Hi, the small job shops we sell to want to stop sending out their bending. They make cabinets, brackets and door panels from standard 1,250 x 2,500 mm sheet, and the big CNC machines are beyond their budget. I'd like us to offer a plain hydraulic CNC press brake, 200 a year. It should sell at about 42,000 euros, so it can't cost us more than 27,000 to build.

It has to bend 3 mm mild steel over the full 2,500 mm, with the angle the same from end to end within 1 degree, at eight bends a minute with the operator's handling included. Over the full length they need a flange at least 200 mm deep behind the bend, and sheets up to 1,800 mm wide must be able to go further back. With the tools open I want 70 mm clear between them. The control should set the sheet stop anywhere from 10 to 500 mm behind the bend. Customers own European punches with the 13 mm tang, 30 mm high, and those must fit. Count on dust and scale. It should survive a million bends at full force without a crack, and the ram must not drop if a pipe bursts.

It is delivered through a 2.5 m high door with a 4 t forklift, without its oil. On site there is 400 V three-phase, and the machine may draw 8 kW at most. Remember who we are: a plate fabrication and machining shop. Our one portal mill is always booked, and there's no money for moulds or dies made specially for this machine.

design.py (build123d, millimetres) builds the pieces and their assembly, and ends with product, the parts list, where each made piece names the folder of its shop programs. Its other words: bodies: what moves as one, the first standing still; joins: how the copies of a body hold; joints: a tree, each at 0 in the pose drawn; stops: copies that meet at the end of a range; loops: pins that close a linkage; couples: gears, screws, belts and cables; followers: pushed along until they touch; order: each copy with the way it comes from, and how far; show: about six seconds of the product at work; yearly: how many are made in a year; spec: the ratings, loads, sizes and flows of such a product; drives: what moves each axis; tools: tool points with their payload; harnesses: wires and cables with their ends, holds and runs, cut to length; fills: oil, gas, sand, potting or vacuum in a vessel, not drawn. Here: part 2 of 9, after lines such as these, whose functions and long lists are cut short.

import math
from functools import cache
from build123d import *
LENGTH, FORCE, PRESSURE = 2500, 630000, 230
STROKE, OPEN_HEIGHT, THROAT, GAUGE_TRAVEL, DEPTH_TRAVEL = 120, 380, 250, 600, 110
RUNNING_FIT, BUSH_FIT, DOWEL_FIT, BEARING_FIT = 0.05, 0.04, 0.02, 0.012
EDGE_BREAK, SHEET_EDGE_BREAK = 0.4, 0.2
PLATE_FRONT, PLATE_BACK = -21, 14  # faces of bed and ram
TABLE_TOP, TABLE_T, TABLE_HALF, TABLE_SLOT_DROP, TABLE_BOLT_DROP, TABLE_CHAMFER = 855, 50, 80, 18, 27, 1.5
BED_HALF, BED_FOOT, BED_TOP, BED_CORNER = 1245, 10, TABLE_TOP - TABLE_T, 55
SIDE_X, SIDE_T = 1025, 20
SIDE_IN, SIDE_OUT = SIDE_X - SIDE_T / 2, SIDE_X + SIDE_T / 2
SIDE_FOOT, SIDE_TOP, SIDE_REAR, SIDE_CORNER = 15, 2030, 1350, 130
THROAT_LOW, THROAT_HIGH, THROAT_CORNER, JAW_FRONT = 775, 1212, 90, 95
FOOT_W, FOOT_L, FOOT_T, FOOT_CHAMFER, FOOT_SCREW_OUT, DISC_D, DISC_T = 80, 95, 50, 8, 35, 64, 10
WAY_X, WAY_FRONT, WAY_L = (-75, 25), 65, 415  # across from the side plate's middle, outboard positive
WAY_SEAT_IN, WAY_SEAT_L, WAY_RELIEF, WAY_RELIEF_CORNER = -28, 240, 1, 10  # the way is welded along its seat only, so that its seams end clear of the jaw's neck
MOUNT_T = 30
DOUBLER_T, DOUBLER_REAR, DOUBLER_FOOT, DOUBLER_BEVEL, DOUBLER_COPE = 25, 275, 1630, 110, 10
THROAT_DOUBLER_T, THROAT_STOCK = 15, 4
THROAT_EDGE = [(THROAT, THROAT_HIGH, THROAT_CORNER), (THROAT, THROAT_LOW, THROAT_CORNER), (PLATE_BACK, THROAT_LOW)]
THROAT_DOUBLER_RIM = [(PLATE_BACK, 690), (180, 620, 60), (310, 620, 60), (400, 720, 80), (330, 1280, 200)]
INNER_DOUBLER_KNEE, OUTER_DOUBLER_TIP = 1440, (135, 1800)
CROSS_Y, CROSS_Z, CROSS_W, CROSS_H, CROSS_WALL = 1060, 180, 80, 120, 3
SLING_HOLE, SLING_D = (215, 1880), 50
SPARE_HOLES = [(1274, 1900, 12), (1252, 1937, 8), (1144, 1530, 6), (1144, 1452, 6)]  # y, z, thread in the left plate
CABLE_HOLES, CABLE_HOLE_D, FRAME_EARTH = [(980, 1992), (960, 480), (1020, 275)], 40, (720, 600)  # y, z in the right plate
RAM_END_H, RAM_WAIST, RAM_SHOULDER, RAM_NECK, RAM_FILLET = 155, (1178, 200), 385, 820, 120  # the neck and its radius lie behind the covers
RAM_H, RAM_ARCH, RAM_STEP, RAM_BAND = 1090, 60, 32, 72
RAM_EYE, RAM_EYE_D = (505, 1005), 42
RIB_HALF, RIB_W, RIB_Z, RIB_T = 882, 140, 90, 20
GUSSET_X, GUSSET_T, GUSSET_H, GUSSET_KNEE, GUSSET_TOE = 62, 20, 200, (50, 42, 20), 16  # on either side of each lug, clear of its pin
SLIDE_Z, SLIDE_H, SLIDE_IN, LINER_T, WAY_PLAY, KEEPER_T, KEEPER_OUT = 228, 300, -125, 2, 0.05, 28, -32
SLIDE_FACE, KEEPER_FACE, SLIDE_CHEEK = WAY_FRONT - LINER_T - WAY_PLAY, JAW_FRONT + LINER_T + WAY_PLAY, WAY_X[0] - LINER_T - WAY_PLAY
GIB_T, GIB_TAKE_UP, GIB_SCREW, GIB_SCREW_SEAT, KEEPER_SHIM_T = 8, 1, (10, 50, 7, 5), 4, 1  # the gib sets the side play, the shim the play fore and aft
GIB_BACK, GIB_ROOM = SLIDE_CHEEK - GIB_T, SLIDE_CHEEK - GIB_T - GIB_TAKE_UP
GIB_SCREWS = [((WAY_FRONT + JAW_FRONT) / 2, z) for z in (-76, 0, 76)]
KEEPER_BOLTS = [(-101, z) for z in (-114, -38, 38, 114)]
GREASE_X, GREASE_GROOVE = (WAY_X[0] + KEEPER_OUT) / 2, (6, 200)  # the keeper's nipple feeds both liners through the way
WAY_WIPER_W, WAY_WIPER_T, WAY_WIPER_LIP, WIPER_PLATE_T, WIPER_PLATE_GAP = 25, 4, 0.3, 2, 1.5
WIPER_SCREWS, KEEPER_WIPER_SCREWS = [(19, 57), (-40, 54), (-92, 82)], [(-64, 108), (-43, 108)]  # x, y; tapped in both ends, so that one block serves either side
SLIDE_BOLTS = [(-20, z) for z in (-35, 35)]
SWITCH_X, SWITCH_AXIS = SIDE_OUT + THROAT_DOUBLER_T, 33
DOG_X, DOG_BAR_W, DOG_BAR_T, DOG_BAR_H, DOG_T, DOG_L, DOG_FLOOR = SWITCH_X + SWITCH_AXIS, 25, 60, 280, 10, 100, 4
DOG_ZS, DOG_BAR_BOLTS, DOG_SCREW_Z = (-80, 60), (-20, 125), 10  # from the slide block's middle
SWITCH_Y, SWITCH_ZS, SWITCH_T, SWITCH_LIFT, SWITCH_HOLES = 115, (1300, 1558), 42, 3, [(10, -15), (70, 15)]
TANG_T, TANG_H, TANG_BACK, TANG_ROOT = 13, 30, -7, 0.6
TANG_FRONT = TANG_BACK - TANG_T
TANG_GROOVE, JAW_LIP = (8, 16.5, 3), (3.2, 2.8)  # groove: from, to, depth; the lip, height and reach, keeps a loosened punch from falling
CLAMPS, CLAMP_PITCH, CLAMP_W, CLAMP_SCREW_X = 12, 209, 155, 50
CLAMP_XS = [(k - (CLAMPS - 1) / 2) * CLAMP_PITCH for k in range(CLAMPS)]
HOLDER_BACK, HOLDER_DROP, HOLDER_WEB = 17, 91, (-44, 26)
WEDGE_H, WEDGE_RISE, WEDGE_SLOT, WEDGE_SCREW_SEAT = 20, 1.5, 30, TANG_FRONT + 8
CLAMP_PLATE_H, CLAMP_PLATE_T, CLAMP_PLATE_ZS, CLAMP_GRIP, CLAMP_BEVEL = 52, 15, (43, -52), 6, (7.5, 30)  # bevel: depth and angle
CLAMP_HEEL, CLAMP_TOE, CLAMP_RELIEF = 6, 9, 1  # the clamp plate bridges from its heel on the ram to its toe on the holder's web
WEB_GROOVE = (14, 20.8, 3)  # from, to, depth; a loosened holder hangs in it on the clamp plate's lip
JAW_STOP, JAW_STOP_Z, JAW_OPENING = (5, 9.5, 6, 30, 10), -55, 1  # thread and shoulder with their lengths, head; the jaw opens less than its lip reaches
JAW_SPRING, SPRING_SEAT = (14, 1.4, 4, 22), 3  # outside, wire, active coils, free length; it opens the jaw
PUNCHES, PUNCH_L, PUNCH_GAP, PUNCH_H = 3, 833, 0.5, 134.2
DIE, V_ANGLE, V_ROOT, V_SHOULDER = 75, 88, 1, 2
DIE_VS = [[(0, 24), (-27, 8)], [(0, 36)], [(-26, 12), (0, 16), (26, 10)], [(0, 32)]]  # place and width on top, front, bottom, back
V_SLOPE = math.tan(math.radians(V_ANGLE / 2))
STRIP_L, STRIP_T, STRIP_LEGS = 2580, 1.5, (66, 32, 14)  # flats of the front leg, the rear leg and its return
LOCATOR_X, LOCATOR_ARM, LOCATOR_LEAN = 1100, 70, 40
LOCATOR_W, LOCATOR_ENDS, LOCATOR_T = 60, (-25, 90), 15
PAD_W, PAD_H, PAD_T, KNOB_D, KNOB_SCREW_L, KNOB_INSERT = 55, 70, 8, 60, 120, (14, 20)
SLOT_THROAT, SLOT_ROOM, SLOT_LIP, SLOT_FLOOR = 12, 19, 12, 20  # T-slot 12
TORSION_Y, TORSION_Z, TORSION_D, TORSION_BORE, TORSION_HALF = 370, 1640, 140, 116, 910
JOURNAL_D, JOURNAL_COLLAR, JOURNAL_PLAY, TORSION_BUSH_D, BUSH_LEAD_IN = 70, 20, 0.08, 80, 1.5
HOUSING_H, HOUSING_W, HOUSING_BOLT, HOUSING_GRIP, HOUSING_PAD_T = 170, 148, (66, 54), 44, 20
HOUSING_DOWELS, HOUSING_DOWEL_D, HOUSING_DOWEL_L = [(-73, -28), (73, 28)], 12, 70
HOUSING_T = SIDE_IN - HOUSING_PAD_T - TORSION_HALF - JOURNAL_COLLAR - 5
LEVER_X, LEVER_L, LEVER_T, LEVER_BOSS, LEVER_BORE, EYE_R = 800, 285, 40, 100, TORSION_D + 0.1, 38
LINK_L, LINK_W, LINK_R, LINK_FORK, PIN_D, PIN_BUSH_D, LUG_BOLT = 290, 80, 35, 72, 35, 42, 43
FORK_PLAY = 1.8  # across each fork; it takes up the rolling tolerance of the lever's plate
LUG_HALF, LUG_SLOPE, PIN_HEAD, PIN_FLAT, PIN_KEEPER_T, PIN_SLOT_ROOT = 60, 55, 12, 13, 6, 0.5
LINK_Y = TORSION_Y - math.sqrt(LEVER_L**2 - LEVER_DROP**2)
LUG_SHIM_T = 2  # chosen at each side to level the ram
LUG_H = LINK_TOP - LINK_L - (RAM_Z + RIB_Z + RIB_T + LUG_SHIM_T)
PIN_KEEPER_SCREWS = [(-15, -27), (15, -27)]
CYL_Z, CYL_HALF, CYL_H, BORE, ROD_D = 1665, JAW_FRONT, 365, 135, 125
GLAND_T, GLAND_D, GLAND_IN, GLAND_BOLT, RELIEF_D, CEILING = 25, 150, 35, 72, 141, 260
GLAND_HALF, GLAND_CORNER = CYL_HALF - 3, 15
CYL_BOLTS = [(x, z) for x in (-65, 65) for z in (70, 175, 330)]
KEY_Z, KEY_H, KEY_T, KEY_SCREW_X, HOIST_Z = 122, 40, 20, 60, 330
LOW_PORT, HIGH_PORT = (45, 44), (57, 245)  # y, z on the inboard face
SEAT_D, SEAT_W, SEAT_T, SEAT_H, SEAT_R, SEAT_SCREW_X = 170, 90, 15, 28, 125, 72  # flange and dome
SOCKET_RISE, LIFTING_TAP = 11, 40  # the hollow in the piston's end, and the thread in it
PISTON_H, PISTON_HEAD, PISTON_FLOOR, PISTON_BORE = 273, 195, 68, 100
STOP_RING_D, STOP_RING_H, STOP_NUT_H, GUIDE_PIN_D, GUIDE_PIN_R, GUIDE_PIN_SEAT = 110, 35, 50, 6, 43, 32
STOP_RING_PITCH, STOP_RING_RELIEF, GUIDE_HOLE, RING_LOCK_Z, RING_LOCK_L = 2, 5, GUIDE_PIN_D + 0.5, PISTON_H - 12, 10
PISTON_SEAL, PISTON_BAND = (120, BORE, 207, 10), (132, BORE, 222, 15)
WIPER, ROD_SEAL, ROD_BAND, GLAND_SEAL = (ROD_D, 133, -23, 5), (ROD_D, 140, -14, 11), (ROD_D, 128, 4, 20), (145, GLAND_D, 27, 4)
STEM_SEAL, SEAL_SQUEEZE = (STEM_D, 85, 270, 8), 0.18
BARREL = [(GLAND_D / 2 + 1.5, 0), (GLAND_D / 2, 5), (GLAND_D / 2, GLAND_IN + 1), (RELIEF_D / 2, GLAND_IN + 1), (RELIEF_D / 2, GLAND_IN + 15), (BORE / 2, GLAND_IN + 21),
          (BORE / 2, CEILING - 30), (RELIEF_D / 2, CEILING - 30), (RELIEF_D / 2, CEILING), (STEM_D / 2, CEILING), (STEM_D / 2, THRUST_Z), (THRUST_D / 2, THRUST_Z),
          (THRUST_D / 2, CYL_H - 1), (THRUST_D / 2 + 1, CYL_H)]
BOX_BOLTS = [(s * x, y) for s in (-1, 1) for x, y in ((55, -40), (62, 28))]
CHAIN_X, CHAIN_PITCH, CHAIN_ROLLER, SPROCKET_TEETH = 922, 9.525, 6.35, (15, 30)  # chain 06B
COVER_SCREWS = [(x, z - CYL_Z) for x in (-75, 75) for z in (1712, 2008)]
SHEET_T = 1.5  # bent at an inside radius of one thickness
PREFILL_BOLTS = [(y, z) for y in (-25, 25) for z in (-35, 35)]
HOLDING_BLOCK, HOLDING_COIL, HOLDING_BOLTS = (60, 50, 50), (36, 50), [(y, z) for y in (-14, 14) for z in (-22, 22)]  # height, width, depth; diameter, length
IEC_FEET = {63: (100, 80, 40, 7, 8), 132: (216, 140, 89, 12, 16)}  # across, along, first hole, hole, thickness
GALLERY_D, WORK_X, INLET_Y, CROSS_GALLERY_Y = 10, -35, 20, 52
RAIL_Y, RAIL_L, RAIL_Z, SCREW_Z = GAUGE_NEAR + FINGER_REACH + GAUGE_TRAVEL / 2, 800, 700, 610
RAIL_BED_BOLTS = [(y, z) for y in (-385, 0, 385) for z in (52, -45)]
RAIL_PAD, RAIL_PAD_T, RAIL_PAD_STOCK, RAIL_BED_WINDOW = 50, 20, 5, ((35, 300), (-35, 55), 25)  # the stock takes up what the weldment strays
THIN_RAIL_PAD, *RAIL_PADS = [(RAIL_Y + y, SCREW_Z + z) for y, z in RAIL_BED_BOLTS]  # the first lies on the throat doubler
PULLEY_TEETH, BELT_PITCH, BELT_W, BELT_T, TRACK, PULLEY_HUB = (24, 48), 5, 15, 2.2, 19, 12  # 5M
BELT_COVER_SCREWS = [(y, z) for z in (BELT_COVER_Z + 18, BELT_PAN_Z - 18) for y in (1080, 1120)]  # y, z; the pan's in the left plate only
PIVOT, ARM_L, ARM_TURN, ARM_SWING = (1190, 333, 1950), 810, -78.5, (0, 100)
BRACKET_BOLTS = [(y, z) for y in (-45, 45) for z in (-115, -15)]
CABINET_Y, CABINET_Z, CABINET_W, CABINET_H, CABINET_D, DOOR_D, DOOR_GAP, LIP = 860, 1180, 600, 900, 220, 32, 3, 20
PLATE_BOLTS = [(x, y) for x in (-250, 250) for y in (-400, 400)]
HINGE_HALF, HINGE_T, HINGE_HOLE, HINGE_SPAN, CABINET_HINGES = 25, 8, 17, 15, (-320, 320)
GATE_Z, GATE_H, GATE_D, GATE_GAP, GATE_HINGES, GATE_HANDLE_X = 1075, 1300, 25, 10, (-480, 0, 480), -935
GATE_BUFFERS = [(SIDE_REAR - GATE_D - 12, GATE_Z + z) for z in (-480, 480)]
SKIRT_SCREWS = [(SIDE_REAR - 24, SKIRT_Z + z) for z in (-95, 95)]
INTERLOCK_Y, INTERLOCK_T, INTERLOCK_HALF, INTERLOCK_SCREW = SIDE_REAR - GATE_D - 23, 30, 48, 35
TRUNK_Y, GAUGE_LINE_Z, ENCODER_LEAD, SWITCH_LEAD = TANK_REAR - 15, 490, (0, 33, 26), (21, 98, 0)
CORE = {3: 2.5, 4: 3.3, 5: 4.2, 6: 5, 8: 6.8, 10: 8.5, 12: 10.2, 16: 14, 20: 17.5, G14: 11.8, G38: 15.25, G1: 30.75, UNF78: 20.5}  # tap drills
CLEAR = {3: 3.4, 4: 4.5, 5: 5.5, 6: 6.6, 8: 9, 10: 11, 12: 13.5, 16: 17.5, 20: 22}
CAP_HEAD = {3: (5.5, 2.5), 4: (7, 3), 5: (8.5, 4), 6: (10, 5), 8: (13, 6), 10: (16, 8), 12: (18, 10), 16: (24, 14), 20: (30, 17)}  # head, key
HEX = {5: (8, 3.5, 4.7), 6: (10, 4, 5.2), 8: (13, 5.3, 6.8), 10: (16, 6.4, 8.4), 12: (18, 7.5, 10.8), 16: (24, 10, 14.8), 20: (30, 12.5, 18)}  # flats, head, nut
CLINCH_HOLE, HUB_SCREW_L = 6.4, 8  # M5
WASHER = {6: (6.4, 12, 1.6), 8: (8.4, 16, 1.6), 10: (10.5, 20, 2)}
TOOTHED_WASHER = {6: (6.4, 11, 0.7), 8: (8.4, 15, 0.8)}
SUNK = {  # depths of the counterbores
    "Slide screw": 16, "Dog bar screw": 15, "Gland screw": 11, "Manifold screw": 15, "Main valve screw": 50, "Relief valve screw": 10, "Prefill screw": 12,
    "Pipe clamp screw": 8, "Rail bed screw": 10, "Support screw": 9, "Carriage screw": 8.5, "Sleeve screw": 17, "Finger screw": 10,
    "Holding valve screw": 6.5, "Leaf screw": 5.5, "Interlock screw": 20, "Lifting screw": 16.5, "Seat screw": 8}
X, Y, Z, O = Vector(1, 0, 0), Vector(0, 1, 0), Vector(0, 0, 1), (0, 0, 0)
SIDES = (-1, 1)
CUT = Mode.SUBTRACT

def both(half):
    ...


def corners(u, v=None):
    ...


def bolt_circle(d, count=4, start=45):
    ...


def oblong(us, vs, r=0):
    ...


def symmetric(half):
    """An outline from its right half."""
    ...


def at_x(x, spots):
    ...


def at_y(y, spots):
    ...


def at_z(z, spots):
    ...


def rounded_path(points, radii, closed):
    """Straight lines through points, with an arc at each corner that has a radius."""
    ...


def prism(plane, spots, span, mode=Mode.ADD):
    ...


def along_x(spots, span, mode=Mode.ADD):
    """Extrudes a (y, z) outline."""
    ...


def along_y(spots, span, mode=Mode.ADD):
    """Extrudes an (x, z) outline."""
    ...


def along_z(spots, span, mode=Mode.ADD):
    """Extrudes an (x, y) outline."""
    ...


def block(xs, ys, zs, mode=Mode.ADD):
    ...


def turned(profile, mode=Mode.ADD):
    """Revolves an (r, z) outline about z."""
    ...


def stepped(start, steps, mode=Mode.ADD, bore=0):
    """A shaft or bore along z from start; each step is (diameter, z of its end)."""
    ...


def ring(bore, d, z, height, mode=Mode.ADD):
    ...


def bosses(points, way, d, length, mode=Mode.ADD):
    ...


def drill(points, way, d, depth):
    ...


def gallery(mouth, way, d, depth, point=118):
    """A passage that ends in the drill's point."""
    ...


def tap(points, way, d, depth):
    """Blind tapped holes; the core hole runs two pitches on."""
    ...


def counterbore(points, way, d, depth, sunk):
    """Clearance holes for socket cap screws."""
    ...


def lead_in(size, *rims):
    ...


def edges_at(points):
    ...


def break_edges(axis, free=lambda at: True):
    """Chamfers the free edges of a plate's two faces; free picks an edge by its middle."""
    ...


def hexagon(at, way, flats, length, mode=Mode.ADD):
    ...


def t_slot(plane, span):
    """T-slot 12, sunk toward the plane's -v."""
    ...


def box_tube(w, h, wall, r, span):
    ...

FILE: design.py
def pipe(points, size, radii=None):
    d, wall, r = size
    points = [Vector(p) for p in points]
    start = Plane(points[0], z_dir=points[1] - points[0])
    section = Face(Wire.make_circle(d / 2, start), [Wire.make_circle(d / 2 - wall, start)] if wall else [])
    sweep(section, rounded_path(points, [0, *(radii or [r] * (len(points) - 2)), 0], False))


def flange(plane, a, b, angle, shape, t=SHEET_T, r=SHEET_T):
    """Folds a flange off the sheet that lies on plane, to the left of its edge a to b and toward the plane's z.
    shape: the flat's length, or its outline with u along the edge. Gives the flange's plane."""
    a, b, up = plane.from_local_coords(a), plane.from_local_coords(b), plane.z_dir
    edge = (b - a).normalized()
    centre = a + up * (t + r if angle > 0 else -r)
    revolve(Face(Wire.make_polygon([a, b, b + up * t, a + up * t])), Axis(centre, edge if angle > 0 else -edge), abs(angle))
    leaf = Plane(centre + (a - centre).rotate(Axis(O, edge), angle), x_dir=edge, z_dir=up.rotate(Axis(O, edge), angle))
    prism(leaf, shape if isinstance(shape, list) else oblong((0, (b - a).length), (0, shape)), (0, t))
    return leaf


def tray(w, h, depth, ears=0, r=SHEET_T):
    """A sheet pan on z = 0 with four walls; ears: folded out along the sides at +-x."""
    fold, close = r + SHEET_T, r - 0.2
    rim = oblong(both(w / 2 - fold), both(h / 2 - fold))[::-1]
    along_z(rim, (0, SHEET_T))
    for a, b in zip(rim, rim[1:] + rim[:1]):
        run, eared = math.dist(a, b), ears and a[0] == b[0]
        rise = depth - fold * (2 if eared else 1)
        wall = flange(Plane.XY, a, b, 90, oblong((-close, run + close), (0, rise)), r=r)
        if eared:
            flange(wall, (0, rise), (run, rise), -90, ears - SHEET_T, r=r)


def wrap(wheels):
    """The sketch that a taut band encloses round wheels (centre, radius), counter-clockwise; one with a negative radius presses on its back."""
    wheels, strands, edges = [(Vector(at), r) for at, r in wheels], [], []
    for (a, r0), (b, r1) in zip(wheels, wheels[1:] + wheels[:1]):
        out = (b - a).normalized().rotate(Axis.Z, -math.degrees(math.acos((r0 - r1) / (b - a).length)))
        strands.append((a + out * r0, b + out * r1))
    for (start, end), (following, _) in zip(strands, strands[1:] + strands[:1]):
        edges += [Edge.make_line(start, end), Edge.make_tangent_arc(end, end - start, following)]
    return Face(Wire(edges))


def motor_feet(frame):
    """Foot holes of an IEC motor: along its shaft from the shoulder, and across."""
    across, along, first = IEC_FEET[frame][:3]
    return [(-first - k * along, s * across / 2) for k in (0, 1) for s in SIDES]


def pulley_d(teeth):
    return BELT_PITCH * teeth / math.pi - 1.14


def sprocket_d(teeth):
    return CHAIN_PITCH / math.sin(math.pi / teeth)


# ======== Standard parts

@cache
def make_standard(name):
    """A screw, nut, washer, stud, pin or O-ring by its standard's name."""
    kind, size = name.split()
    d, length = ([float(v) for v in size.lstrip("M").split("x")] + [0])[:2]
    shank = [(0, -length), (d / 2 - 0.5, -length), (d / 2, 0.5 - length), (d / 2, 0)]
    with BuildPart() as part:
        if kind == "ISO4762":
            head, key = CAP_HEAD[d]
            turned(shank + [(head / 2, 0), (head / 2, 0.9 * d), (head / 2 - 0.09 * d, d), (0, d)])
            hexagon((0, 0, d), -Z, key, 0.55 * d, CUT)
        elif kind == "ISO7380":
            turned(shank + [(0.875 * d, 0), (0.875 * d, 0.55 * d, 0.46 * d), (0, 0.55 * d)])
            hexagon((0, 0, 0.55 * d), -Z, 0.62 * d, 0.33 * d, CUT)
        elif kind == "ISO4017":
            turned(shank + [(0, 0)])
            hexagon(O, Z, *HEX[d][:2])
        elif kind in ("ISO4026", "ROD"):
            turned(shank + [(0, 0)])
            if kind == "ISO4026":
                hexagon(O, -Z, d / 2, d / 2, CUT)
        elif kind in ("ISO4032", "ISO4035"):
            hexagon(O, Z, HEX[d][0], HEX[d][2] if kind == "ISO4032" else d / 2)
            drill([O], Z, d, HEX[d][2])
        elif kind == "ISO7089":
            ring(*WASHER[d][:2], 0, WASHER[d][2])
        elif kind == "CLINCH":
            stepped(-0.9, [(CLINCH_HOLE, 0), (8.7, 2)], bore=d)
        elif kind == "ORING":
            Torus((d + length) / 2, length / 2)
        elif kind == "STUD":
            stepped(0, [(d, length)])
            lead_in(d / 10, (d, length))
        elif kind == "STANDOFF":
            ring(d, 4.2, 0, length)
        else:
            bosses([O], Z, d, length)
            chamfer(part.edges().filter_by(GeomType.CIRCLE), d / 10)
    return part.part


def plain_ring(bore, d, z, height):
    with BuildPart() as part:
        ring(bore, d, z, height)
    return part.part


def plain_bar(xs, ys, zs):
    with BuildPart() as part:
        block(xs, ys, zs)
    return part.part


def parallel_key(key):
    """Form A. Origin in the middle of its underside; it lies along z."""
    with BuildPart() as part:
        along_x(oblong(both(key[0] / 2), both(key[2] / 2), key[0] / 2), (0, key[1]))
    return part.part


def tipped_screw(d, length, tip_d, tip_l):
    """A set screw with a dog point or a plug. Origin at its tip."""
    with BuildPart() as part:
        stepped(0, [(tip_d, tip_l), (d, length)])
        lead_in(0.5, (d, tip_l), (d, length))
        hexagon((0, 0, length), -Z, d / 2, d / 2, CUT)
    return part.part


def make_toothed_washer(d):
    """DIN 6798 A, pressed flat; its teeth cut through the paint."""
    bore, outside, t = TOOTHED_WASHER[d]
    with BuildPart() as part:
        ring(bore, outside, 0, t)
        with PolarLocations(outside / 2, 12):
            Box((outside - bore) / 2, 0.5, 2 * t, mode=CUT)
    return part.part


def mirrored(piece):
    with BuildPart() as part:
        mirror(piece, Plane.YZ)
    return part.part


# ======== Frame

def side_plate(side):
    """Origin on the floor under the bend line, in the plate's middle."""
    inner, out = -side * SIDE_T / 2, X * side
    with BuildPart() as part:
        along_x([(PLATE_BACK, SIDE_FOOT), (SIDE_REAR, SIDE_FOOT), (SIDE_REAR, SIDE_TOP, SIDE_CORNER), (JAW_FRONT + MOUNT_T, SIDE_TOP),
                 (JAW_FRONT + MOUNT_T, CYL_Z), (JAW_FRONT, CYL_Z), (JAW_FRONT, THROAT_HIGH), *THROAT_EDGE], both(SIDE_T / 2))
        break_edges(Axis.X, lambda at: at.Y > 2 * THROAT)
        drill(at_x(inner, [SLING_HOLE]), out, SLING_D, SIDE_T)
        drill([(inner, TORSION_Y, TORSION_Z)], out, 10, SIDE_T)  # M10x1, grease for the torsion shaft
        tap([(inner, RAIL_Y + y, SCREW_Z + z) for y, z in RAIL_BED_BOLTS], out, 10, 12.5)
        tap(at_x(inner, BELT_COVER_SCREWS if side < 0 else BELT_COVER_SCREWS[:2]), out, 6, 13)
        tap(at_x(inner, SKIRT_SCREWS + (GATE_BUFFERS if side < 0 else [])), out, 6, 13.5)
        if side < 0:
            for y, z, d in SPARE_HOLES:
                drill([(inner, y, z)], out, d, SIDE_T)
            tap([(inner, INTERLOCK_Y, GATE_Z + z) for z in both(INTERLOCK_SCREW)], out, 5, 12)
        else:
            drill(at_x(inner, CABLE_HOLES), out, CABLE_HOLE_D, SIDE_T)
            drill([(-inner, PIVOT[1] + y, PIVOT[2] + z) for y, z in BRACKET_BOLTS], -out, 12, SIDE_T)
            tap(at_x(-inner, [FRAME_EARTH] + [(CABINET_Y + y, CABINET_Z + z) for y, z in PLATE_BOLTS]), -out, 8, 13)
            tap([(inner - GATE_GAP / 2 + HINGE_HOLE, SIDE_REAR, GATE_Z + z + dz) for z in GATE_HINGES for dz in both(HINGE_SPAN)], -Y, 5, 12)
    return part.part


def make_left_side_plate():
    return side_plate(-1)


def make_right_side_plate():
    return side_plate(1)


def make_bed():
    with BuildPart() as part:
        along_y(symmetric([(BED_HALF, 0, BED_CORNER), (BED_HALF, BED_TOP - BED_FOOT)]), (PLATE_FRONT, PLATE_BACK))
        break_edges(Axis.Y, lambda at: at.Z < BED_TOP - BED_FOOT - EDGE_BREAK)
    return part.part


def make_table():
    """Origin in the middle of its top."""
    flat = TABLE_HALF - TABLE_CHAMFER
    with BuildPart() as part:
        block(both(LENGTH / 2), both(TABLE_HALF), (-TABLE_T, 0))
        break_edges(Axis.X)
        along_x(symmetric([(flat, -TABLE_T), (TABLE_HALF, TABLE_CHAMFER - TABLE_T), (TABLE_HALF, -TABLE_CHAMFER), (flat, 0)]), both(LENGTH / 2), Mode.INTERSECT)
        t_slot(Plane((0, -TABLE_HALF, -TABLE_SLOT_DROP), x_dir=Z, z_dir=X), both(LENGTH / 2))
        chamfer(edges_at([(0, -TABLE_HALF, z - TABLE_SLOT_DROP) for z in both(SLOT_THROAT / 2)]), EDGE_BREAK)
        tap([(s * LOCATOR_X, TABLE_HALF, -TABLE_BOLT_DROP) for s in SIDES], -Y, 10, 23)
    return part.part


def make_cross_tube():
    with BuildPart() as part:
        box_tube(CROSS_W, CROSS_H, CROSS_WALL, 2 * CROSS_WALL, both(SIDE_IN))
        drill([(0, -CROSS_H / 2, 0)], Y, 6, CROSS_WALL)  # vent
    return part.part


def make_foot():
    """Origin under the levelling screw."""
    with BuildPart() as part:
        block((-FOOT_SCREW_OUT, FOOT_W - FOOT_SCREW_OUT), both(FOOT_L / 2), (0, FOOT_T))
        chamfer(part.edges().filter_by(Axis.Z).group_by(Axis.X)[-1], FOOT_CHAMFER)
        drill([O], Z, 20, FOOT_T)
    return part.part


def make_floor_disc():
    with BuildPart() as part:
        stepped(0, [(DISC_D, DISC_T + 3)])
        lead_in(3, (DISC_D, DISC_T + 3))
        drill([(0, 0, DISC_T)], Z, 20.5, 3)
    return part.part


def make_way():
    with BuildPart() as part:
        block(WAY_X, (WAY_FRONT, JAW_FRONT), both(WAY_L / 2))
        for s in SIDES:
            along_y(oblong((WAY_SEAT_IN, 2 * WAY_X[1]), sorted((s * WAY_SEAT_L / 2, s * WAY_L)), WAY_RELIEF_CORNER), (JAW_FRONT - WAY_RELIEF, JAW_FRONT), CUT)
        drill([(GREASE_X, WAY_FRONT, 0)], Y, GREASE_GROOVE[0], JAW_FRONT - WAY_FRONT)
    return part.part


def make_cylinder_mount():
    with BuildPart() as part:
        block(both(CYL_HALF), (0, MOUNT_T), (0, CYL_H))
        block(both(CYL_HALF), (0, KEY_T / 2), (KEY_Z - KEY_H / 2, KEY_Z + KEY_H / 2), CUT)
        drill(at_y(0, CYL_BOLTS), Y, CLEAR[20], MOUNT_T)
        drill([(x, 0, KEY_Z) for x in both(KEY_SCREW_X)], Y, 8, MOUNT_T)
    return part.part


def make_mount_doubler():
    """Inside the side plate, behind and under the cylinder mount; it shares the mount's seam. Origin on the floor under the bend line."""
    back = JAW_FRONT + MOUNT_T
    with BuildPart() as part:
        along_x([(JAW_FRONT, DOUBLER_FOOT), (DOUBLER_REAR, DOUBLER_FOOT), (DOUBLER_REAR, SIDE_TOP - DOUBLER_BEVEL, 30), (DOUBLER_REAR - DOUBLER_BEVEL, SIDE_TOP),
                 (back, SIDE_TOP), (back, CYL_Z), (JAW_FRONT, CYL_Z)], both(DOUBLER_T / 2))
        drill(at_x(-DOUBLER_T / 2, [SLING_HOLE]), X, SLING_D, DOUBLER_T)
        drill(at_x(-DOUBLER_T / 2, [(back, CYL_Z)]), X, DOUBLER_COPE, DOUBLER_T)  # clears the mount's edge
    return part.part


def make_inner_throat_doubler():
    """Runs from the bed round the throat and behind the way to the mount doubler. Origin on the floor under the bend line."""
    with BuildPart() as part:
        along_x([*THROAT_DOUBLER_RIM, (DOUBLER_REAR, INNER_DOUBLER_KNEE, 200), (DOUBLER_REAR, DOUBLER_FOOT), (JAW_FRONT, DOUBLER_FOOT), (JAW_FRONT, THROAT_HIGH),
                 *THROAT_EDGE], both(THROAT_DOUBLER_T / 2))
        drill(at_x(-THROAT_DOUBLER_T / 2, [THIN_RAIL_PAD]), X, CLEAR[10], THROAT_DOUBLER_T)
    return part.part


def outer_throat_doubler(side):
    """Runs from the bed round the throat and up behind the cylinder mount. Origin on the floor under the bend line."""
    back = JAW_FRONT + MOUNT_T
    with BuildPart() as part:
        along_x([*THROAT_DOUBLER_RIM, OUTER_DOUBLER_TIP, (back, OUTER_DOUBLER_TIP[1]), (back, CYL_Z), (JAW_FRONT, CYL_Z), (JAW_FRONT, THROAT_HIGH), *THROAT_EDGE],
                both(THROAT_DOUBLER_T / 2))
        break_edges(Axis.X, lambda at: at.X * side > 0)
        if side > 0:
            tap([(THROAT_DOUBLER_T / 2, SWITCH_Y + y, z + dz) for z in SWITCH_ZS for y, dz in SWITCH_HOLES], -X, 5, 10)
    return part.part


def make_left_throat_doubler():
    return outer_throat_doubler(-1)


def make_right_throat_doubler():
    return outer_throat_doubler(1)


def rail_pad(t):
    """A seat of the back gauge, faced on the welded frame. Origin on that face, which looks along z."""
    with BuildPart() as part:
        along_z(oblong(both(RAIL_PAD / 2), both(RAIL_PAD / 2), 5), (-t, 0))
        drill([O], -Z, CLEAR[10], t)
    return part.part


def make_rail_pad():
    return rail_pad(RAIL_PAD_T)


def make_thin_rail_pad():
    return rail_pad(RAIL_PAD_T - THROAT_DOUBLER_T)


def make_grease_elbow():
    with BuildPart() as part:
        stepped(-10, [(10, 0), (12, 26)])
        hexagon((0, 0, 26), Z, 17, 16)
        bosses([(0, 0, 34)], X, 7, 20)
        drill([(0, 0, -10)], Z, 3, 44)
    return part.part


def make_grease_nipple():
    with BuildPart() as part:
        turned([(0, -5), (3, -5), (3, 0), (2.2, 7), (3.2, 9), (2, 12), (0, 12)])
        hexagon(O, Z, 8, 4)
    return part.part


def make_cable_bush():
    with BuildPart() as part:
        stepped(-SIDE_T, [(CABLE_HOLE_D, 0), (CABLE_HOLE_D + 8, 3)], bore=CABLE_HOLE_D - 6)
    return part.part


# ======== Ram and guides

def make_ram():
    """Origin on the bend line, level with the lower edge."""
    t, spring = PLATE_BACK - PLATE_FRONT, RAM_H - RAM_ARCH
    with BuildPart() as part:
        along_y(symmetric([(LENGTH / 2, 0), (LENGTH / 2, RAM_END_H), RAM_WAIST, (RAM_WAIST[0], RAM_SHOULDER), (RAM_NECK, RAM_SHOULDER, RAM_FILLET), (RAM_NECK, spring)]),
                (PLATE_FRONT, PLATE_BACK))
        with BuildSketch(Plane.XZ.offset(-PLATE_BACK)):
            with BuildLine():
                ThreePointArc((-RAM_NECK, spring), (0, RAM_H), (RAM_NECK, spring))
                Line((RAM_NECK, spring), (-RAM_NECK, spring))
            make_face()
        extrude(amount=t, dir=-Y)
        drill([(s * RAM_EYE[0], PLATE_FRONT, RAM_EYE[1]) for s in SIDES], Y, RAM_EYE_D, t)
        break_edges(Axis.Y)
        block(both(LENGTH / 2), (PLATE_FRONT, TANG_FRONT), (0, RAM_BAND), CUT)
        block(both(LENGTH / 2), (PLATE_FRONT, TANG_BACK), (0, RAM_STEP), CUT)
        for y, low, high in ((TANG_BACK, 0, RAM_STEP), (TANG_FRONT, RAM_STEP, RAM_BAND)):
            chamfer(edges_at([(0, y, low), *[(x, y, (low + high) / 2) for x in both(LENGTH / 2)]]), EDGE_BREAK)
        chamfer(edges_at([(0, PLATE_FRONT, RAM_BAND)]), EDGE_BREAK)
        tap([(x + dx, 0, RAM_SHOULDER) for x, dx in corners(SIDE_X, SEAT_SCREW_X)], -Z, 10, 22)
        tap([(x + dx, TANG_FRONT, CLAMP_PLATE_ZS[0]) for x in CLAMP_XS for dx in both(CLAMP_SCREW_X)], Y, 10, 22)
        tap([(s * (SIDE_X + x), PLATE_BACK, SLIDE_Z + z) for s in SIDES for x, z in KEEPER_BOLTS], -Y, 16, 23)
        tap([(s * (SIDE_X + x), PLATE_BACK, SLIDE_Z + z) for s in SIDES for x, z in SLIDE_BOLTS], -Y, 12, 20)
        tap([(DOG_X, PLATE_BACK, SLIDE_Z + z) for z in DOG_BAR_BOLTS], -Y, 8, 18)
    return part.part


def make_ram_rib():
    with BuildPart() as part:
        block(both(RIB_HALF), (PLATE_BACK, PLATE_BACK + RIB_W), (0, RIB_T))
        drill([(x, LINK_Y + y, 0) for x, y in corners(LEVER_X, LUG_BOLT)], Z, CLEAR[16], RIB_T)
    return part.part


def make_rib_gusset():
    """Leads the link's force from the rib into the ram. Origin on the bend line, level with the rib's top."""
    end, snipe = PLATE_BACK + RIB_W - 8, 10
    with BuildPart() as part:
        along_x([(PLATE_BACK + snipe, 0), (end, 0), (end, GUSSET_TOE), GUSSET_KNEE, (PLATE_BACK + GUSSET_TOE, GUSSET_H), (PLATE_BACK, GUSSET_H), (PLATE_BACK, snipe)],
                both(GUSSET_T / 2))
    return part.part


def wiper_taps(spots):
    for s in SIDES:
        tap(at_z(s * SLIDE_H / 2, spots), Z * -s, 5, 12)


def make_slide_block():
    seat = KEEPER_FACE - KEEPER_SHIM_T
    with BuildPart() as part:
        along_z([(SLIDE_IN, PLATE_BACK), (WAY_X[1], PLATE_BACK), (WAY_X[1], SLIDE_FACE), (GIB_ROOM, SLIDE_FACE), (GIB_ROOM, seat), (SLIDE_IN, seat)],
                both(SLIDE_H / 2))
        drill(at_x(SLIDE_IN, GIB_SCREWS), X, GIB_SCREW[0], GIB_ROOM - SLIDE_IN)
        drill(at_y(PLATE_BACK, KEEPER_BOLTS), Y, CLEAR[16], KEEPER_FACE)
        counterbore(at_y(SLIDE_FACE, SLIDE_BOLTS), -Y, 12, SLIDE_FACE, SUNK["Slide screw"])
        wiper_taps(WIPER_SCREWS)
    return part.part


def make_gib():
    """Carries the side liner, and hangs on the dog points of its three screws."""
    with BuildPart() as part:
        block((0, GIB_T), (WAY_FRONT, JAW_FRONT), both(SLIDE_H / 2))
        drill(at_x(0, GIB_SCREWS), X, GIB_SCREW[2] + 0.2, GIB_SCREW_SEAT)
    return part.part


def make_gib_screw():
    return tipped_screw(*GIB_SCREW)


def make_keeper_shim():
    """A thinner one takes up the liners' wear."""
    with BuildPart() as part:
        along_y(oblong((SLIDE_IN, GIB_ROOM), both(SLIDE_H / 2), 1), (-KEEPER_SHIM_T, 0))
        drill(at_y(0, KEEPER_BOLTS), -Y, CLEAR[16], KEEPER_SHIM_T)
    return part.part


def make_keeper():
    with BuildPart() as part:
        block((SLIDE_IN, KEEPER_OUT), (0, KEEPER_T), both(SLIDE_H / 2))
        drill(at_y(0, KEEPER_BOLTS), Y, CLEAR[16], KEEPER_T)
        drill([(GREASE_X, 0, 0)], Y, 6, KEEPER_T)
        wiper_taps([(x, y - KEEPER_FACE) for x, y in KEEPER_WIPER_SCREWS])
    return part.part


def grooved_liner(xs, ys):
    r, half = GREASE_GROOVE[0] / 2, GREASE_GROOVE[1] / 2
    with BuildPart() as part:
        block(xs, ys, both(SLIDE_H / 2))
        along_y(oblong((GREASE_X - r, GREASE_X + r), both(half), r), ys, CUT)
    return part.part


def make_front_liner():
    return grooved_liner(WAY_X, (0, LINER_T))


def make_side_liner():
    return plain_bar((0, LINER_T), (WAY_FRONT + 1, JAW_FRONT - 1), both(SLIDE_H / 2))


def make_keeper_liner():
    return grooved_liner((WAY_X[0], KEEPER_OUT), (-LINER_T, 0))


def slide_leaf(gap, t):
    """Lies on the slide block, along the way's front and side."""
    (inboard, outboard), w = WAY_X, WAY_WIPER_W
    with BuildPart() as part:
        along_z([(outboard, WAY_FRONT - w, 2), (outboard, WAY_FRONT - gap), (inboard - gap, WAY_FRONT - gap), (inboard - gap, JAW_FRONT - 1), (inboard - w, JAW_FRONT - 1, 2),
                 (inboard - w, WAY_FRONT - w, 8)], both(t / 2))
        drill(at_z(-t / 2, WIPER_SCREWS), Z, CLEAR[5], t)
    return part.part


def keeper_leaf(gap, t):
    """Lies on the keeper, along the way's back."""
    with BuildPart() as part:
        along_z(oblong((WAY_X[0], KEEPER_OUT), (JAW_FRONT + gap, JAW_FRONT + WAY_WIPER_W), 1), both(t / 2))
        drill(at_z(-t / 2, KEEPER_WIPER_SCREWS), Z, CLEAR[5], t)
    return part.part


def make_way_wiper():
    return slide_leaf(-WAY_WIPER_LIP, WAY_WIPER_T)


def make_wiper_plate():
    return slide_leaf(WIPER_PLATE_GAP, WIPER_PLATE_T)


def make_keeper_wiper():
    return keeper_leaf(-WAY_WIPER_LIP, WAY_WIPER_T)


def make_keeper_wiper_plate():
    return keeper_leaf(WIPER_PLATE_GAP, WIPER_PLATE_T)


def make_dog_bar():
    with BuildPart() as part:
        block(both(DOG_BAR_W / 2), (0, DOG_BAR_T), both(DOG_BAR_H / 2))
        counterbore([(0, DOG_BAR_T, z) for z in DOG_BAR_BOLTS], -Y, 8, DOG_BAR_T, SUNK["Dog bar screw"])
        tap([(0, DOG_BAR_T, z + dz) for z in DOG_ZS for dz in both(DOG_SCREW_Z)], -Y, 5, 12)
    return part.part


def make_dog():
    """Set along its slot; the roller runs on the lands beside it."""
    with BuildPart() as part:
        along_x([(0, -DOG_L / 2), (DOG_T - 5, -DOG_L / 2), (DOG_T, 12 - DOG_L / 2), (DOG_T, DOG_L / 2 - 12), (DOG_T - 5, DOG_L / 2), (0, DOG_L / 2)], both(DOG_BAR_W / 2))
        along_y(oblong(both(2.75), both(27.75), 2.75), (0, DOG_T), CUT)
        along_y(oblong(both(4.75), both(29.75), 4.75), (DOG_FLOOR, DOG_T), CUT)
    return part.part


def make_limit_switch():
    """Limit switch 40: holes at 30 x 60. It lies on x = 0, the plunger toward -y."""
    with BuildPart() as part:
        along_x(oblong((0, 80), both(20), 4), (0, SWITCH_T))
        bosses([SWITCH_LEAD], -Y, 20, 18)
        drill([(SWITCH_AXIS, 0, 0)], Y, 10.1, 20)
        drill(at_x(0, SWITCH_HOLES), X, 5.3, SWITCH_T)
    return part.part


def make_switch_plunger():
    """Origin where the roller touches."""
    with BuildPart() as part:
        bosses([(-9, 8, 0)], X, 16, 18)
        bosses([(0, 8, 0)], Y, 10, 42)
    return part.part


# ======== Tooling

def make_holder():
    """Euro clamp. Origin on the bend line, level with the ram's lower edge."""
    half = CLAMP_W / 2
    with BuildPart() as part:
        along_y([(-half, -HOLDER_DROP), (half, -HOLDER_DROP), (half, WEDGE_RISE - WEDGE_H), (-half, -WEDGE_RISE - WEDGE_H)], (TANG_BACK, HOLDER_BACK))
        block(both(half), (TANG_FRONT, TANG_BACK), HOLDER_WEB)
        block(both(half), (TANG_FRONT, TANG_FRONT + WEB_GROOVE[2]), WEB_GROOVE[:2], CUT)
        drill([(0, TANG_BACK, JAW_STOP_Z)], Y, CLEAR[JAW_STOP[2]], HOLDER_BACK - TANG_BACK)
        drill([(0, TANG_FRONT + JAW_STOP[3] - JAW_OPENING, JAW_STOP_Z)], Y, JAW_STOP[4] + 1, HOLDER_BACK)
        for r, floor in ((4.5, TANG_BACK), (8, WEDGE_SCREW_SEAT)):
            along_y(oblong(both(WEDGE_SLOT / 2 + r), (-WEDGE_H / 2 - r, -WEDGE_H / 2 + r), r), (TANG_FRONT, floor), CUT)
        for d, depth in ((10, HOLDER_BACK - TANG_BACK), (JAW_SPRING[0] + 0.5, SPRING_SEAT)):
            drill([(x, TANG_BACK, CLAMP_PLATE_ZS[1]) for x in both(CLAMP_SCREW_X)], Y, d, depth)
    return part.part


def make_wedge():
    half = CLAMP_W / 2
    with BuildPart() as part:
        along_y([(-half, 0), (-half, -WEDGE_RISE - WEDGE_H), (half, WEDGE_RISE - WEDGE_H), (half, 0)], (TANG_BACK, HOLDER_BACK))
        drill([(0, TANG_BACK, -WEDGE_H / 2)], Y, 8, HOLDER_BACK - TANG_BACK)
    return part.part


def lipped_plate():
    """Bevelled, with a safety lip along its lower edge. Origin in the middle of its back."""
    h, t, (deep, angle) = CLAMP_PLATE_H / 2, CLAMP_PLATE_T, CLAMP_BEVEL
    land = h - deep / math.tan(math.radians(angle))
    with BuildPart() as part:
        along_x([(0, -h), (0, h), (deep - t, h), (-t, land), (-t, -land), (deep - t, -h)], both(CLAMP_W / 2))
        block(both(CLAMP_W / 2), (0, JAW_LIP[1]), (-h, JAW_LIP[0] - h))
        counterbore([(x, -t, 0) for x in both(CLAMP_SCREW_X)], Y, 10, t, t - CLAMP_GRIP)
    return part.part


def make_clamp_plate():
    """Rocks on its heel and squeezes the holder's web against the ram."""
    with BuildPart() as part:
        add(lipped_plate())
        block(both(CLAMP_W / 2), (-CLAMP_RELIEF, 0), (CLAMP_TOE - CLAMP_PLATE_H / 2, CLAMP_PLATE_H / 2 - CLAMP_HEEL), CUT)
    return part.part


def make_jaw_plate():
    """Squeezes the punch's tang against the holder."""
    with BuildPart() as part:
        add(lipped_plate())
        tap([(0, 0, JAW_STOP_Z - CLAMP_PLATE_ZS[1])], -Y, JAW_STOP[0], JAW_STOP[1] + 1)
    return part.part


def make_jaw_stop():
    """Shoulder screw. Origin where its shoulder seats on the jaw."""
    thread, thread_l, d, length, head = JAW_STOP
    with BuildPart() as part:
        stepped(-thread_l, [(thread, 0), (d, length), (head, length + 4.5)])
        lead_in(0.5, (thread, -thread_l), (head, length + 4.5))
        hexagon((0, 0, length + 4.5), -Z, 3, 2.5, CUT)
    return part.part


def make_jaw_spring():
    return plain_ring(JAW_SPRING[0] - 2 * JAW_SPRING[1], JAW_SPRING[0], 0, TANG_T + SPRING_SEAT)

def make_punch():
    """Euro punch. Origin on the bend line, level with the shoulder."""
    back = -TANG_BACK
    with BuildPart() as part:
        along_x([(TANG_FRONT, TANG_H), (TANG_BACK, TANG_H), (TANG_BACK, 0), (back, 0), (back, -16), (1, -22, 5), (1, -65), (back, back / V_SLOPE - PUNCH_H),
                 (0, -PUNCH_H, STRIP_T), (TANG_FRONT, -TANG_FRONT / V_SLOPE - PUNCH_H)], both(PUNCH_L / 2))
        along_x(oblong((TANG_FRONT - 1, TANG_FRONT + TANG_GROOVE[2]), TANG_GROOVE[:2], TANG_ROOT), both(PUNCH_L / 2), CUT)
        along_x(oblong((TANG_BACK - 1, TANG_BACK + 1), (0, 3), TANG_ROOT), both(PUNCH_L / 2), CUT)  # grinding relief
    return part.part


def make_die():
    """Four-sided multi-V die. Origin in its middle."""
    half, section = DIE / 2, []
    for k, grooves in enumerate(DIE_VS):
        side = [(half, half, 0.5)]
        for u, w in sorted(grooves, reverse=True):
            side += [(u + w / 2, half, V_SHOULDER), (u, half - w / 2 / V_SLOPE, V_ROOT), (u - w / 2, half, V_SHOULDER)]
        section += [(*tuple(Vector(u, v).rotate(Axis.Z, 90 * k))[:2], r) for u, v, r in side]
    with BuildPart() as part:
        along_x(section, both(LENGTH / 2))
        for s in SIDES:
            tap([(s * LENGTH / 2, 0, 0)], X * -s, 12, 25)  # for lifting rings
    return part.part


def make_bent_strip():
    """The work. Origin on the axis of its bend."""
    lean, (front, rear, lip) = math.radians(V_ANGLE / 2), STRIP_LEGS
    inward = Vector(0, math.cos(lean), math.sin(lean))
    leg = Plane(inward * (-2 * STRIP_T), x_dir=X, z_dir=inward)
    with BuildPart() as part:
        prism(leg, oblong(both(STRIP_L / 2), (-front, 0)), (0, STRIP_T))
        back = flange(leg, (-STRIP_L / 2, 0), (STRIP_L / 2, 0), 180 - V_ANGLE, rear, STRIP_T, STRIP_T)
        flange(back, (0, rear), (STRIP_L, rear), 90, lip, STRIP_T, STRIP_T)
    return part.part


def make_locator_bracket():
    with BuildPart() as part:
        along_y(oblong(both(LOCATOR_W / 2), LOCATOR_ENDS, 3), (0, LOCATOR_T))
        drill([O], Y, CLEAR[10], LOCATOR_T)
        drill([(0, 0, LOCATOR_ARM)], Y, 12, LOCATOR_T)
    return part.part


def make_die_pad():
    with BuildPart() as part:
        along_y(oblong(both(PAD_W / 2), (0, PAD_H), 2), both(PAD_T / 2))
    return part.part


def make_die_screw():
    """Origin at its tip."""
    with BuildPart() as part:
        turned([(0, 0), (5, 0), (6, 1), (6, KNOB_SCREW_L), (0, KNOB_SCREW_L)])
        hexagon((0, 0, KNOB_SCREW_L), Z, *KNOB_INSERT)
    return part.part


def make_die_knob():
    with BuildPart() as part:
        turned([(0, 0), (12, 0), (13, 18), (KNOB_D / 2, 20, 3), (KNOB_D / 2, 38, 5), (0, 38)])
        hexagon(O, Z, *KNOB_INSERT, CUT)
        drill(at_z(0, bolt_circle(KNOB_D + 9, 7)), Z, 18, 40)
    return part.part


def make_t_bolt():
    """Origin on the head's bearing face; the shank points to +z."""
    with BuildPart() as part:
        block(both(9), both(9), (-7, 0))
        block(both(9), both(5.85), (0, 6))
        turned([(0, 0), (5, 0), (5, 62), (4, 63), (0, 63)])
    return part.part


# ======== Synchronizer

def make_torsion_tube():
    with BuildPart() as part:
        ring(TORSION_BORE, TORSION_D, -TORSION_HALF, 2 * TORSION_HALF)
        drill([O], X, 5, TORSION_D)  # vent
    return part.part


def make_journal():
    """Origin on the tube's end."""
    plug, end = TORSION_BORE - 0.4, JOURNAL_COLLAR + HOUSING_T - 2
    with BuildPart() as part:
        stepped(-40, [(plug, 0), (TORSION_D - 16, JOURNAL_COLLAR), (JOURNAL_D - JOURNAL_PLAY, end)])
        lead_in(2, (plug, -40), (JOURNAL_D, end))
    return part.part


def make_lever():
    with BuildPart() as part:
        extrude(wrap([(O, LEVER_BOSS), ((LEVER_L, 0), EYE_R)]), LEVER_T / 2, both=True)
        drill([(0, 0, -LEVER_T / 2)], Z, LEVER_BORE, LEVER_T)
        drill([(LEVER_L, 0, -LEVER_T / 2)], Z, PIN_BUSH_D, LEVER_T)
    return part.part


def make_housing_pad():
    with BuildPart() as part:
        along_z(oblong(both(HOUSING_H / 2), both(HOUSING_W / 2), 15), (-HOUSING_PAD_T, 0))
        drill([O], -Z, 20, HOUSING_PAD_T)  # grease way
        drill(at_z(0, corners(*HOUSING_BOLT)), -Z, 16, HOUSING_PAD_T)
        drill(at_z(0, HOUSING_DOWELS), -Z, HOUSING_DOWEL_D - DOWEL_FIT, HOUSING_PAD_T)
    return part.part


def make_torsion_housing():
    """Origin on its pad."""
    with BuildPart() as part:
        along_z(oblong(both(HOUSING_H / 2), both(HOUSING_W / 2), 15), (0, HOUSING_T))
        drill([O], Z, TORSION_BUSH_D, HOUSING_T)
        lead_in(BUSH_LEAD_IN, (TORSION_BUSH_D, HOUSING_T))
        counterbore(at_z(HOUSING_T, corners(*HOUSING_BOLT)), -Z, 16, HOUSING_T, HOUSING_T - HOUSING_GRIP)
        drill(at_z(0, HOUSING_DOWELS), Z, HOUSING_DOWEL_D - DOWEL_FIT, HOUSING_T)
    return part.part


def make_housing_dowel():
    """Tapped at its outer end, so that it can be drawn."""
    with BuildPart() as part:
        stepped(0, [(HOUSING_DOWEL_D, HOUSING_DOWEL_L)])
        lead_in(1.2, (HOUSING_DOWEL_D, 0), (HOUSING_DOWEL_D, HOUSING_DOWEL_L))
        tap([(0, 0, HOUSING_DOWEL_L)], -Z, 6, 12)
    return part.part


def make_torsion_bush():
    with BuildPart() as part:
        stepped(-45, [(TORSION_BUSH_D + BUSH_FIT, 0), (JOURNAL_D + 25, 4.8)], bore=JOURNAL_D)
        lead_in(1, (TORSION_BUSH_D, -45), (JOURNAL_D, 4.8))
    return part.part


def make_lug():
    """Origin on its shim."""
    slope = math.radians(LUG_SLOPE)
    apex = LUG_H + EYE_R / math.cos(slope)
    with BuildPart() as part:
        along_x(symmetric([(LUG_HALF, 0), (LUG_HALF, apex - LUG_HALF * math.tan(slope), 10), (0, apex, EYE_R)]), both(LEVER_T / 2))
        drill([(-LEVER_T / 2, 0, LUG_H)], X, PIN_BUSH_D, LEVER_T)
        tap([(0, y, 0) for y in both(LUG_BOLT)], Z, 16, 29)
    return part.part


def make_lug_shim():
    with BuildPart() as part:
        along_z(oblong(both(LEVER_T / 2), both(LUG_HALF), 2), (0, LUG_SHIM_T))
        drill([(0, y, 0) for y in both(LUG_BOLT)], Z, CLEAR[16], LUG_SHIM_T)
    return part.part


def make_link():
    """Forked at both ends. Origin in its middle; the pins lie along z."""
    with BuildPart() as part:
        along_z(oblong(both(LINK_R), both(LINK_L / 2 + LINK_R), LINK_R), both(LINK_W / 2))
        for s in SIDES:
            along_x(oblong((s * (LINK_L / 2 - LINK_FORK), s * LINK_L), both((LEVER_T + FORK_PLAY) / 2), 11), both(LINK_R), CUT)
            drill([(0, s * LINK_L / 2, -LINK_W / 2)], Z, PIN_D, LINK_W)
            tap([(x, s * (LINK_L / 2 + y), LINK_W / 2) for x, y in PIN_KEEPER_SCREWS], -Z, 6, 12)
    return part.part


def make_link_pin():
    """Origin on the link's face."""
    with BuildPart() as part:
        stepped(-LINK_W, [(PIN_D - RUNNING_FIT, PIN_HEAD)])
        lead_in(1.5, (PIN_D, -LINK_W), (PIN_D, PIN_HEAD))
        along_x(oblong((-PIN_D, -PIN_FLAT), (-PIN_SLOT_ROOT, PIN_KEEPER_T + PIN_SLOT_ROOT), PIN_SLOT_ROOT), both(PIN_D), CUT)
        gallery((0, 0, PIN_HEAD), -Z, CORE[6], PIN_HEAD + LINK_W / 2 + 2, 140)  # grease way
        drill([(0, 0, PIN_HEAD)], -Z, 6, 8)
        drill([(0, 0, -LINK_W / 2)], X, 3, PIN_D)
    return part.part


def make_pin_keeper():
    with BuildPart() as part:
        along_z(oblong(both(26), (-38, -PIN_FLAT), 2), (0, PIN_KEEPER_T))
        drill(at_z(0, PIN_KEEPER_SCREWS), Z, CLEAR[6], PIN_KEEPER_T)
    return part.part


def make_pin_bush():
    with BuildPart() as part:
        ring(PIN_D, PIN_BUSH_D + BUSH_FIT, -LEVER_T / 2, LEVER_T)
        chamfer(part.edges().filter_by(GeomType.CIRCLE), 0.8)
    return part.part


# ======== Cylinders

def make_right_cylinder():
    """Origin on the axis at the lower face; the ports look inboard."""
    with BuildPart() as part:
        block(both(CYL_HALF), both(CYL_HALF), (0, CYL_H))
        chamfer(part.edges().filter_by(Axis.Z).group_by(Axis.Y)[0], 8)
        turned([(0, 0), *BARREL, (0, CYL_H)], CUT)
        ring(*STEM_SEAL, CUT)
        block(both(CYL_HALF), (CYL_HALF - KEY_T / 2, CYL_HALF), (KEY_Z - KEY_H / 2, KEY_Z + KEY_H / 2), CUT)
        tap(at_y(CYL_HALF, CYL_BOLTS), -Y, 20, 29)
        tap(at_z(0, corners(GLAND_BOLT)), Z, 16, 30)
        tap(at_z(CYL_H, BOX_BOLTS), -Z, 12, 23)
        tap(at_y(-CYL_HALF, COVER_SCREWS), Y, 8, 17)
        tap([(-CYL_HALF, HIGH_PORT[0] + y, HIGH_PORT[1] + z) for y, z in PREFILL_BOLTS], X, 8, 14)
        drill([(-CYL_HALF, *HIGH_PORT)], X, 22, 82)
        drill([(-CYL_HALF, *LOW_PORT)], X, GALLERY_D, 55)
        tap([(-CYL_HALF, LOW_PORT[0] + y, LOW_PORT[1] + z) for y, z in HOLDING_BOLTS], X, 6, 13.5)
        for s in SIDES:
            tap([(s * CYL_HALF, 0, HOIST_Z)], X * -s, 12, 22)  # for hoist rings
    return part.part


def make_left_cylinder():
    return mirrored(make_right_cylinder())


def make_cylinder_key():
    with BuildPart() as part:
        block(both(CYL_HALF), both(KEY_T / 2), both(KEY_H / 2))
        counterbore([(x, -KEY_T / 2, 0) for x in both(KEY_SCREW_X)], Y, 8, KEY_T, KEY_T / 2)
    return part.part


def make_gland():
    with BuildPart() as part:
        along_z(oblong(both(GLAND_HALF), both(GLAND_HALF), GLAND_CORNER), (-GLAND_T, 0))
        stepped(0, [(GLAND_D - RUNNING_FIT, GLAND_IN)])
        drill([(0, 0, -GLAND_T)], Z, ROD_D + 0.4, GLAND_T + GLAND_IN)
        lead_in(1, (GLAND_D, GLAND_IN), (ROD_D + 0.4, GLAND_IN))
        for groove in (WIPER, ROD_SEAL, ROD_BAND, GLAND_SEAL):
            ring(*groove, CUT)
        counterbore(at_z(-GLAND_T, corners(GLAND_BOLT)), Z, 16, GLAND_T, SUNK["Gland screw"])
    return part.part


def seat_dome(top, foot, mode=Mode.ADD):
    """The cap of the ball on which the piston's end and its seat meet."""
    def at(drop):
        return (math.sqrt(drop * (2 * SEAT_R - drop)), 0, top - drop)
    rim, pole, middle = at(top - foot), at(0), (0, 0, foot)
    revolve(Face(Wire([Edge.make_three_point_arc(rim, at((top - foot) / 4), pole), Edge.make_line(pole, middle), Edge.make_line(middle, rim)])), Axis.Z, mode=mode)


def make_piston():
    """Hollow, in one with its rod. Origin in the middle of its lower end."""
    shoulder = PISTON_H - STOP_RING_H
    with BuildPart() as part:
        turned([(0, 0), (ROD_D / 2 - 2, 0), (ROD_D / 2, 6), (ROD_D / 2, PISTON_HEAD), (0, PISTON_HEAD)])  # the cone leads the rod through its seals
        stepped(PISTON_HEAD, [(BORE - 0.3, PISTON_H)])
        lead_in(2, (BORE - 0.3, PISTON_H))
        seat_dome(SOCKET_RISE, 0, CUT)
        stepped(PISTON_FLOOR, [(PISTON_BORE, shoulder), (STOP_RING_D + 0.5, shoulder + STOP_RING_RELIEF), (STOP_RING_D, PISTON_H)], CUT)
        ring(*PISTON_SEAL, CUT)
        ring(*PISTON_BAND, CUT)
        tap([O], Z, 16, LIFTING_TAP)
        drill([(GUIDE_PIN_R, 0, PISTON_FLOOR)], -Z, GUIDE_PIN_D - DOWEL_FIT, GUIDE_PIN_SEAT)
        drill([(0, 0, RING_LOCK_Z)], Y, 8, BORE / 2)  # the set screw that locks the stop ring
    return part.part


def seat_blank():
    with BuildPart() as part:
        stepped(0, [(SEAT_D, SEAT_T)])
        seat_dome(SEAT_H, SEAT_T)
        counterbore([O], Z, 16, SEAT_H, SUNK["Lifting screw"])
    return part.part
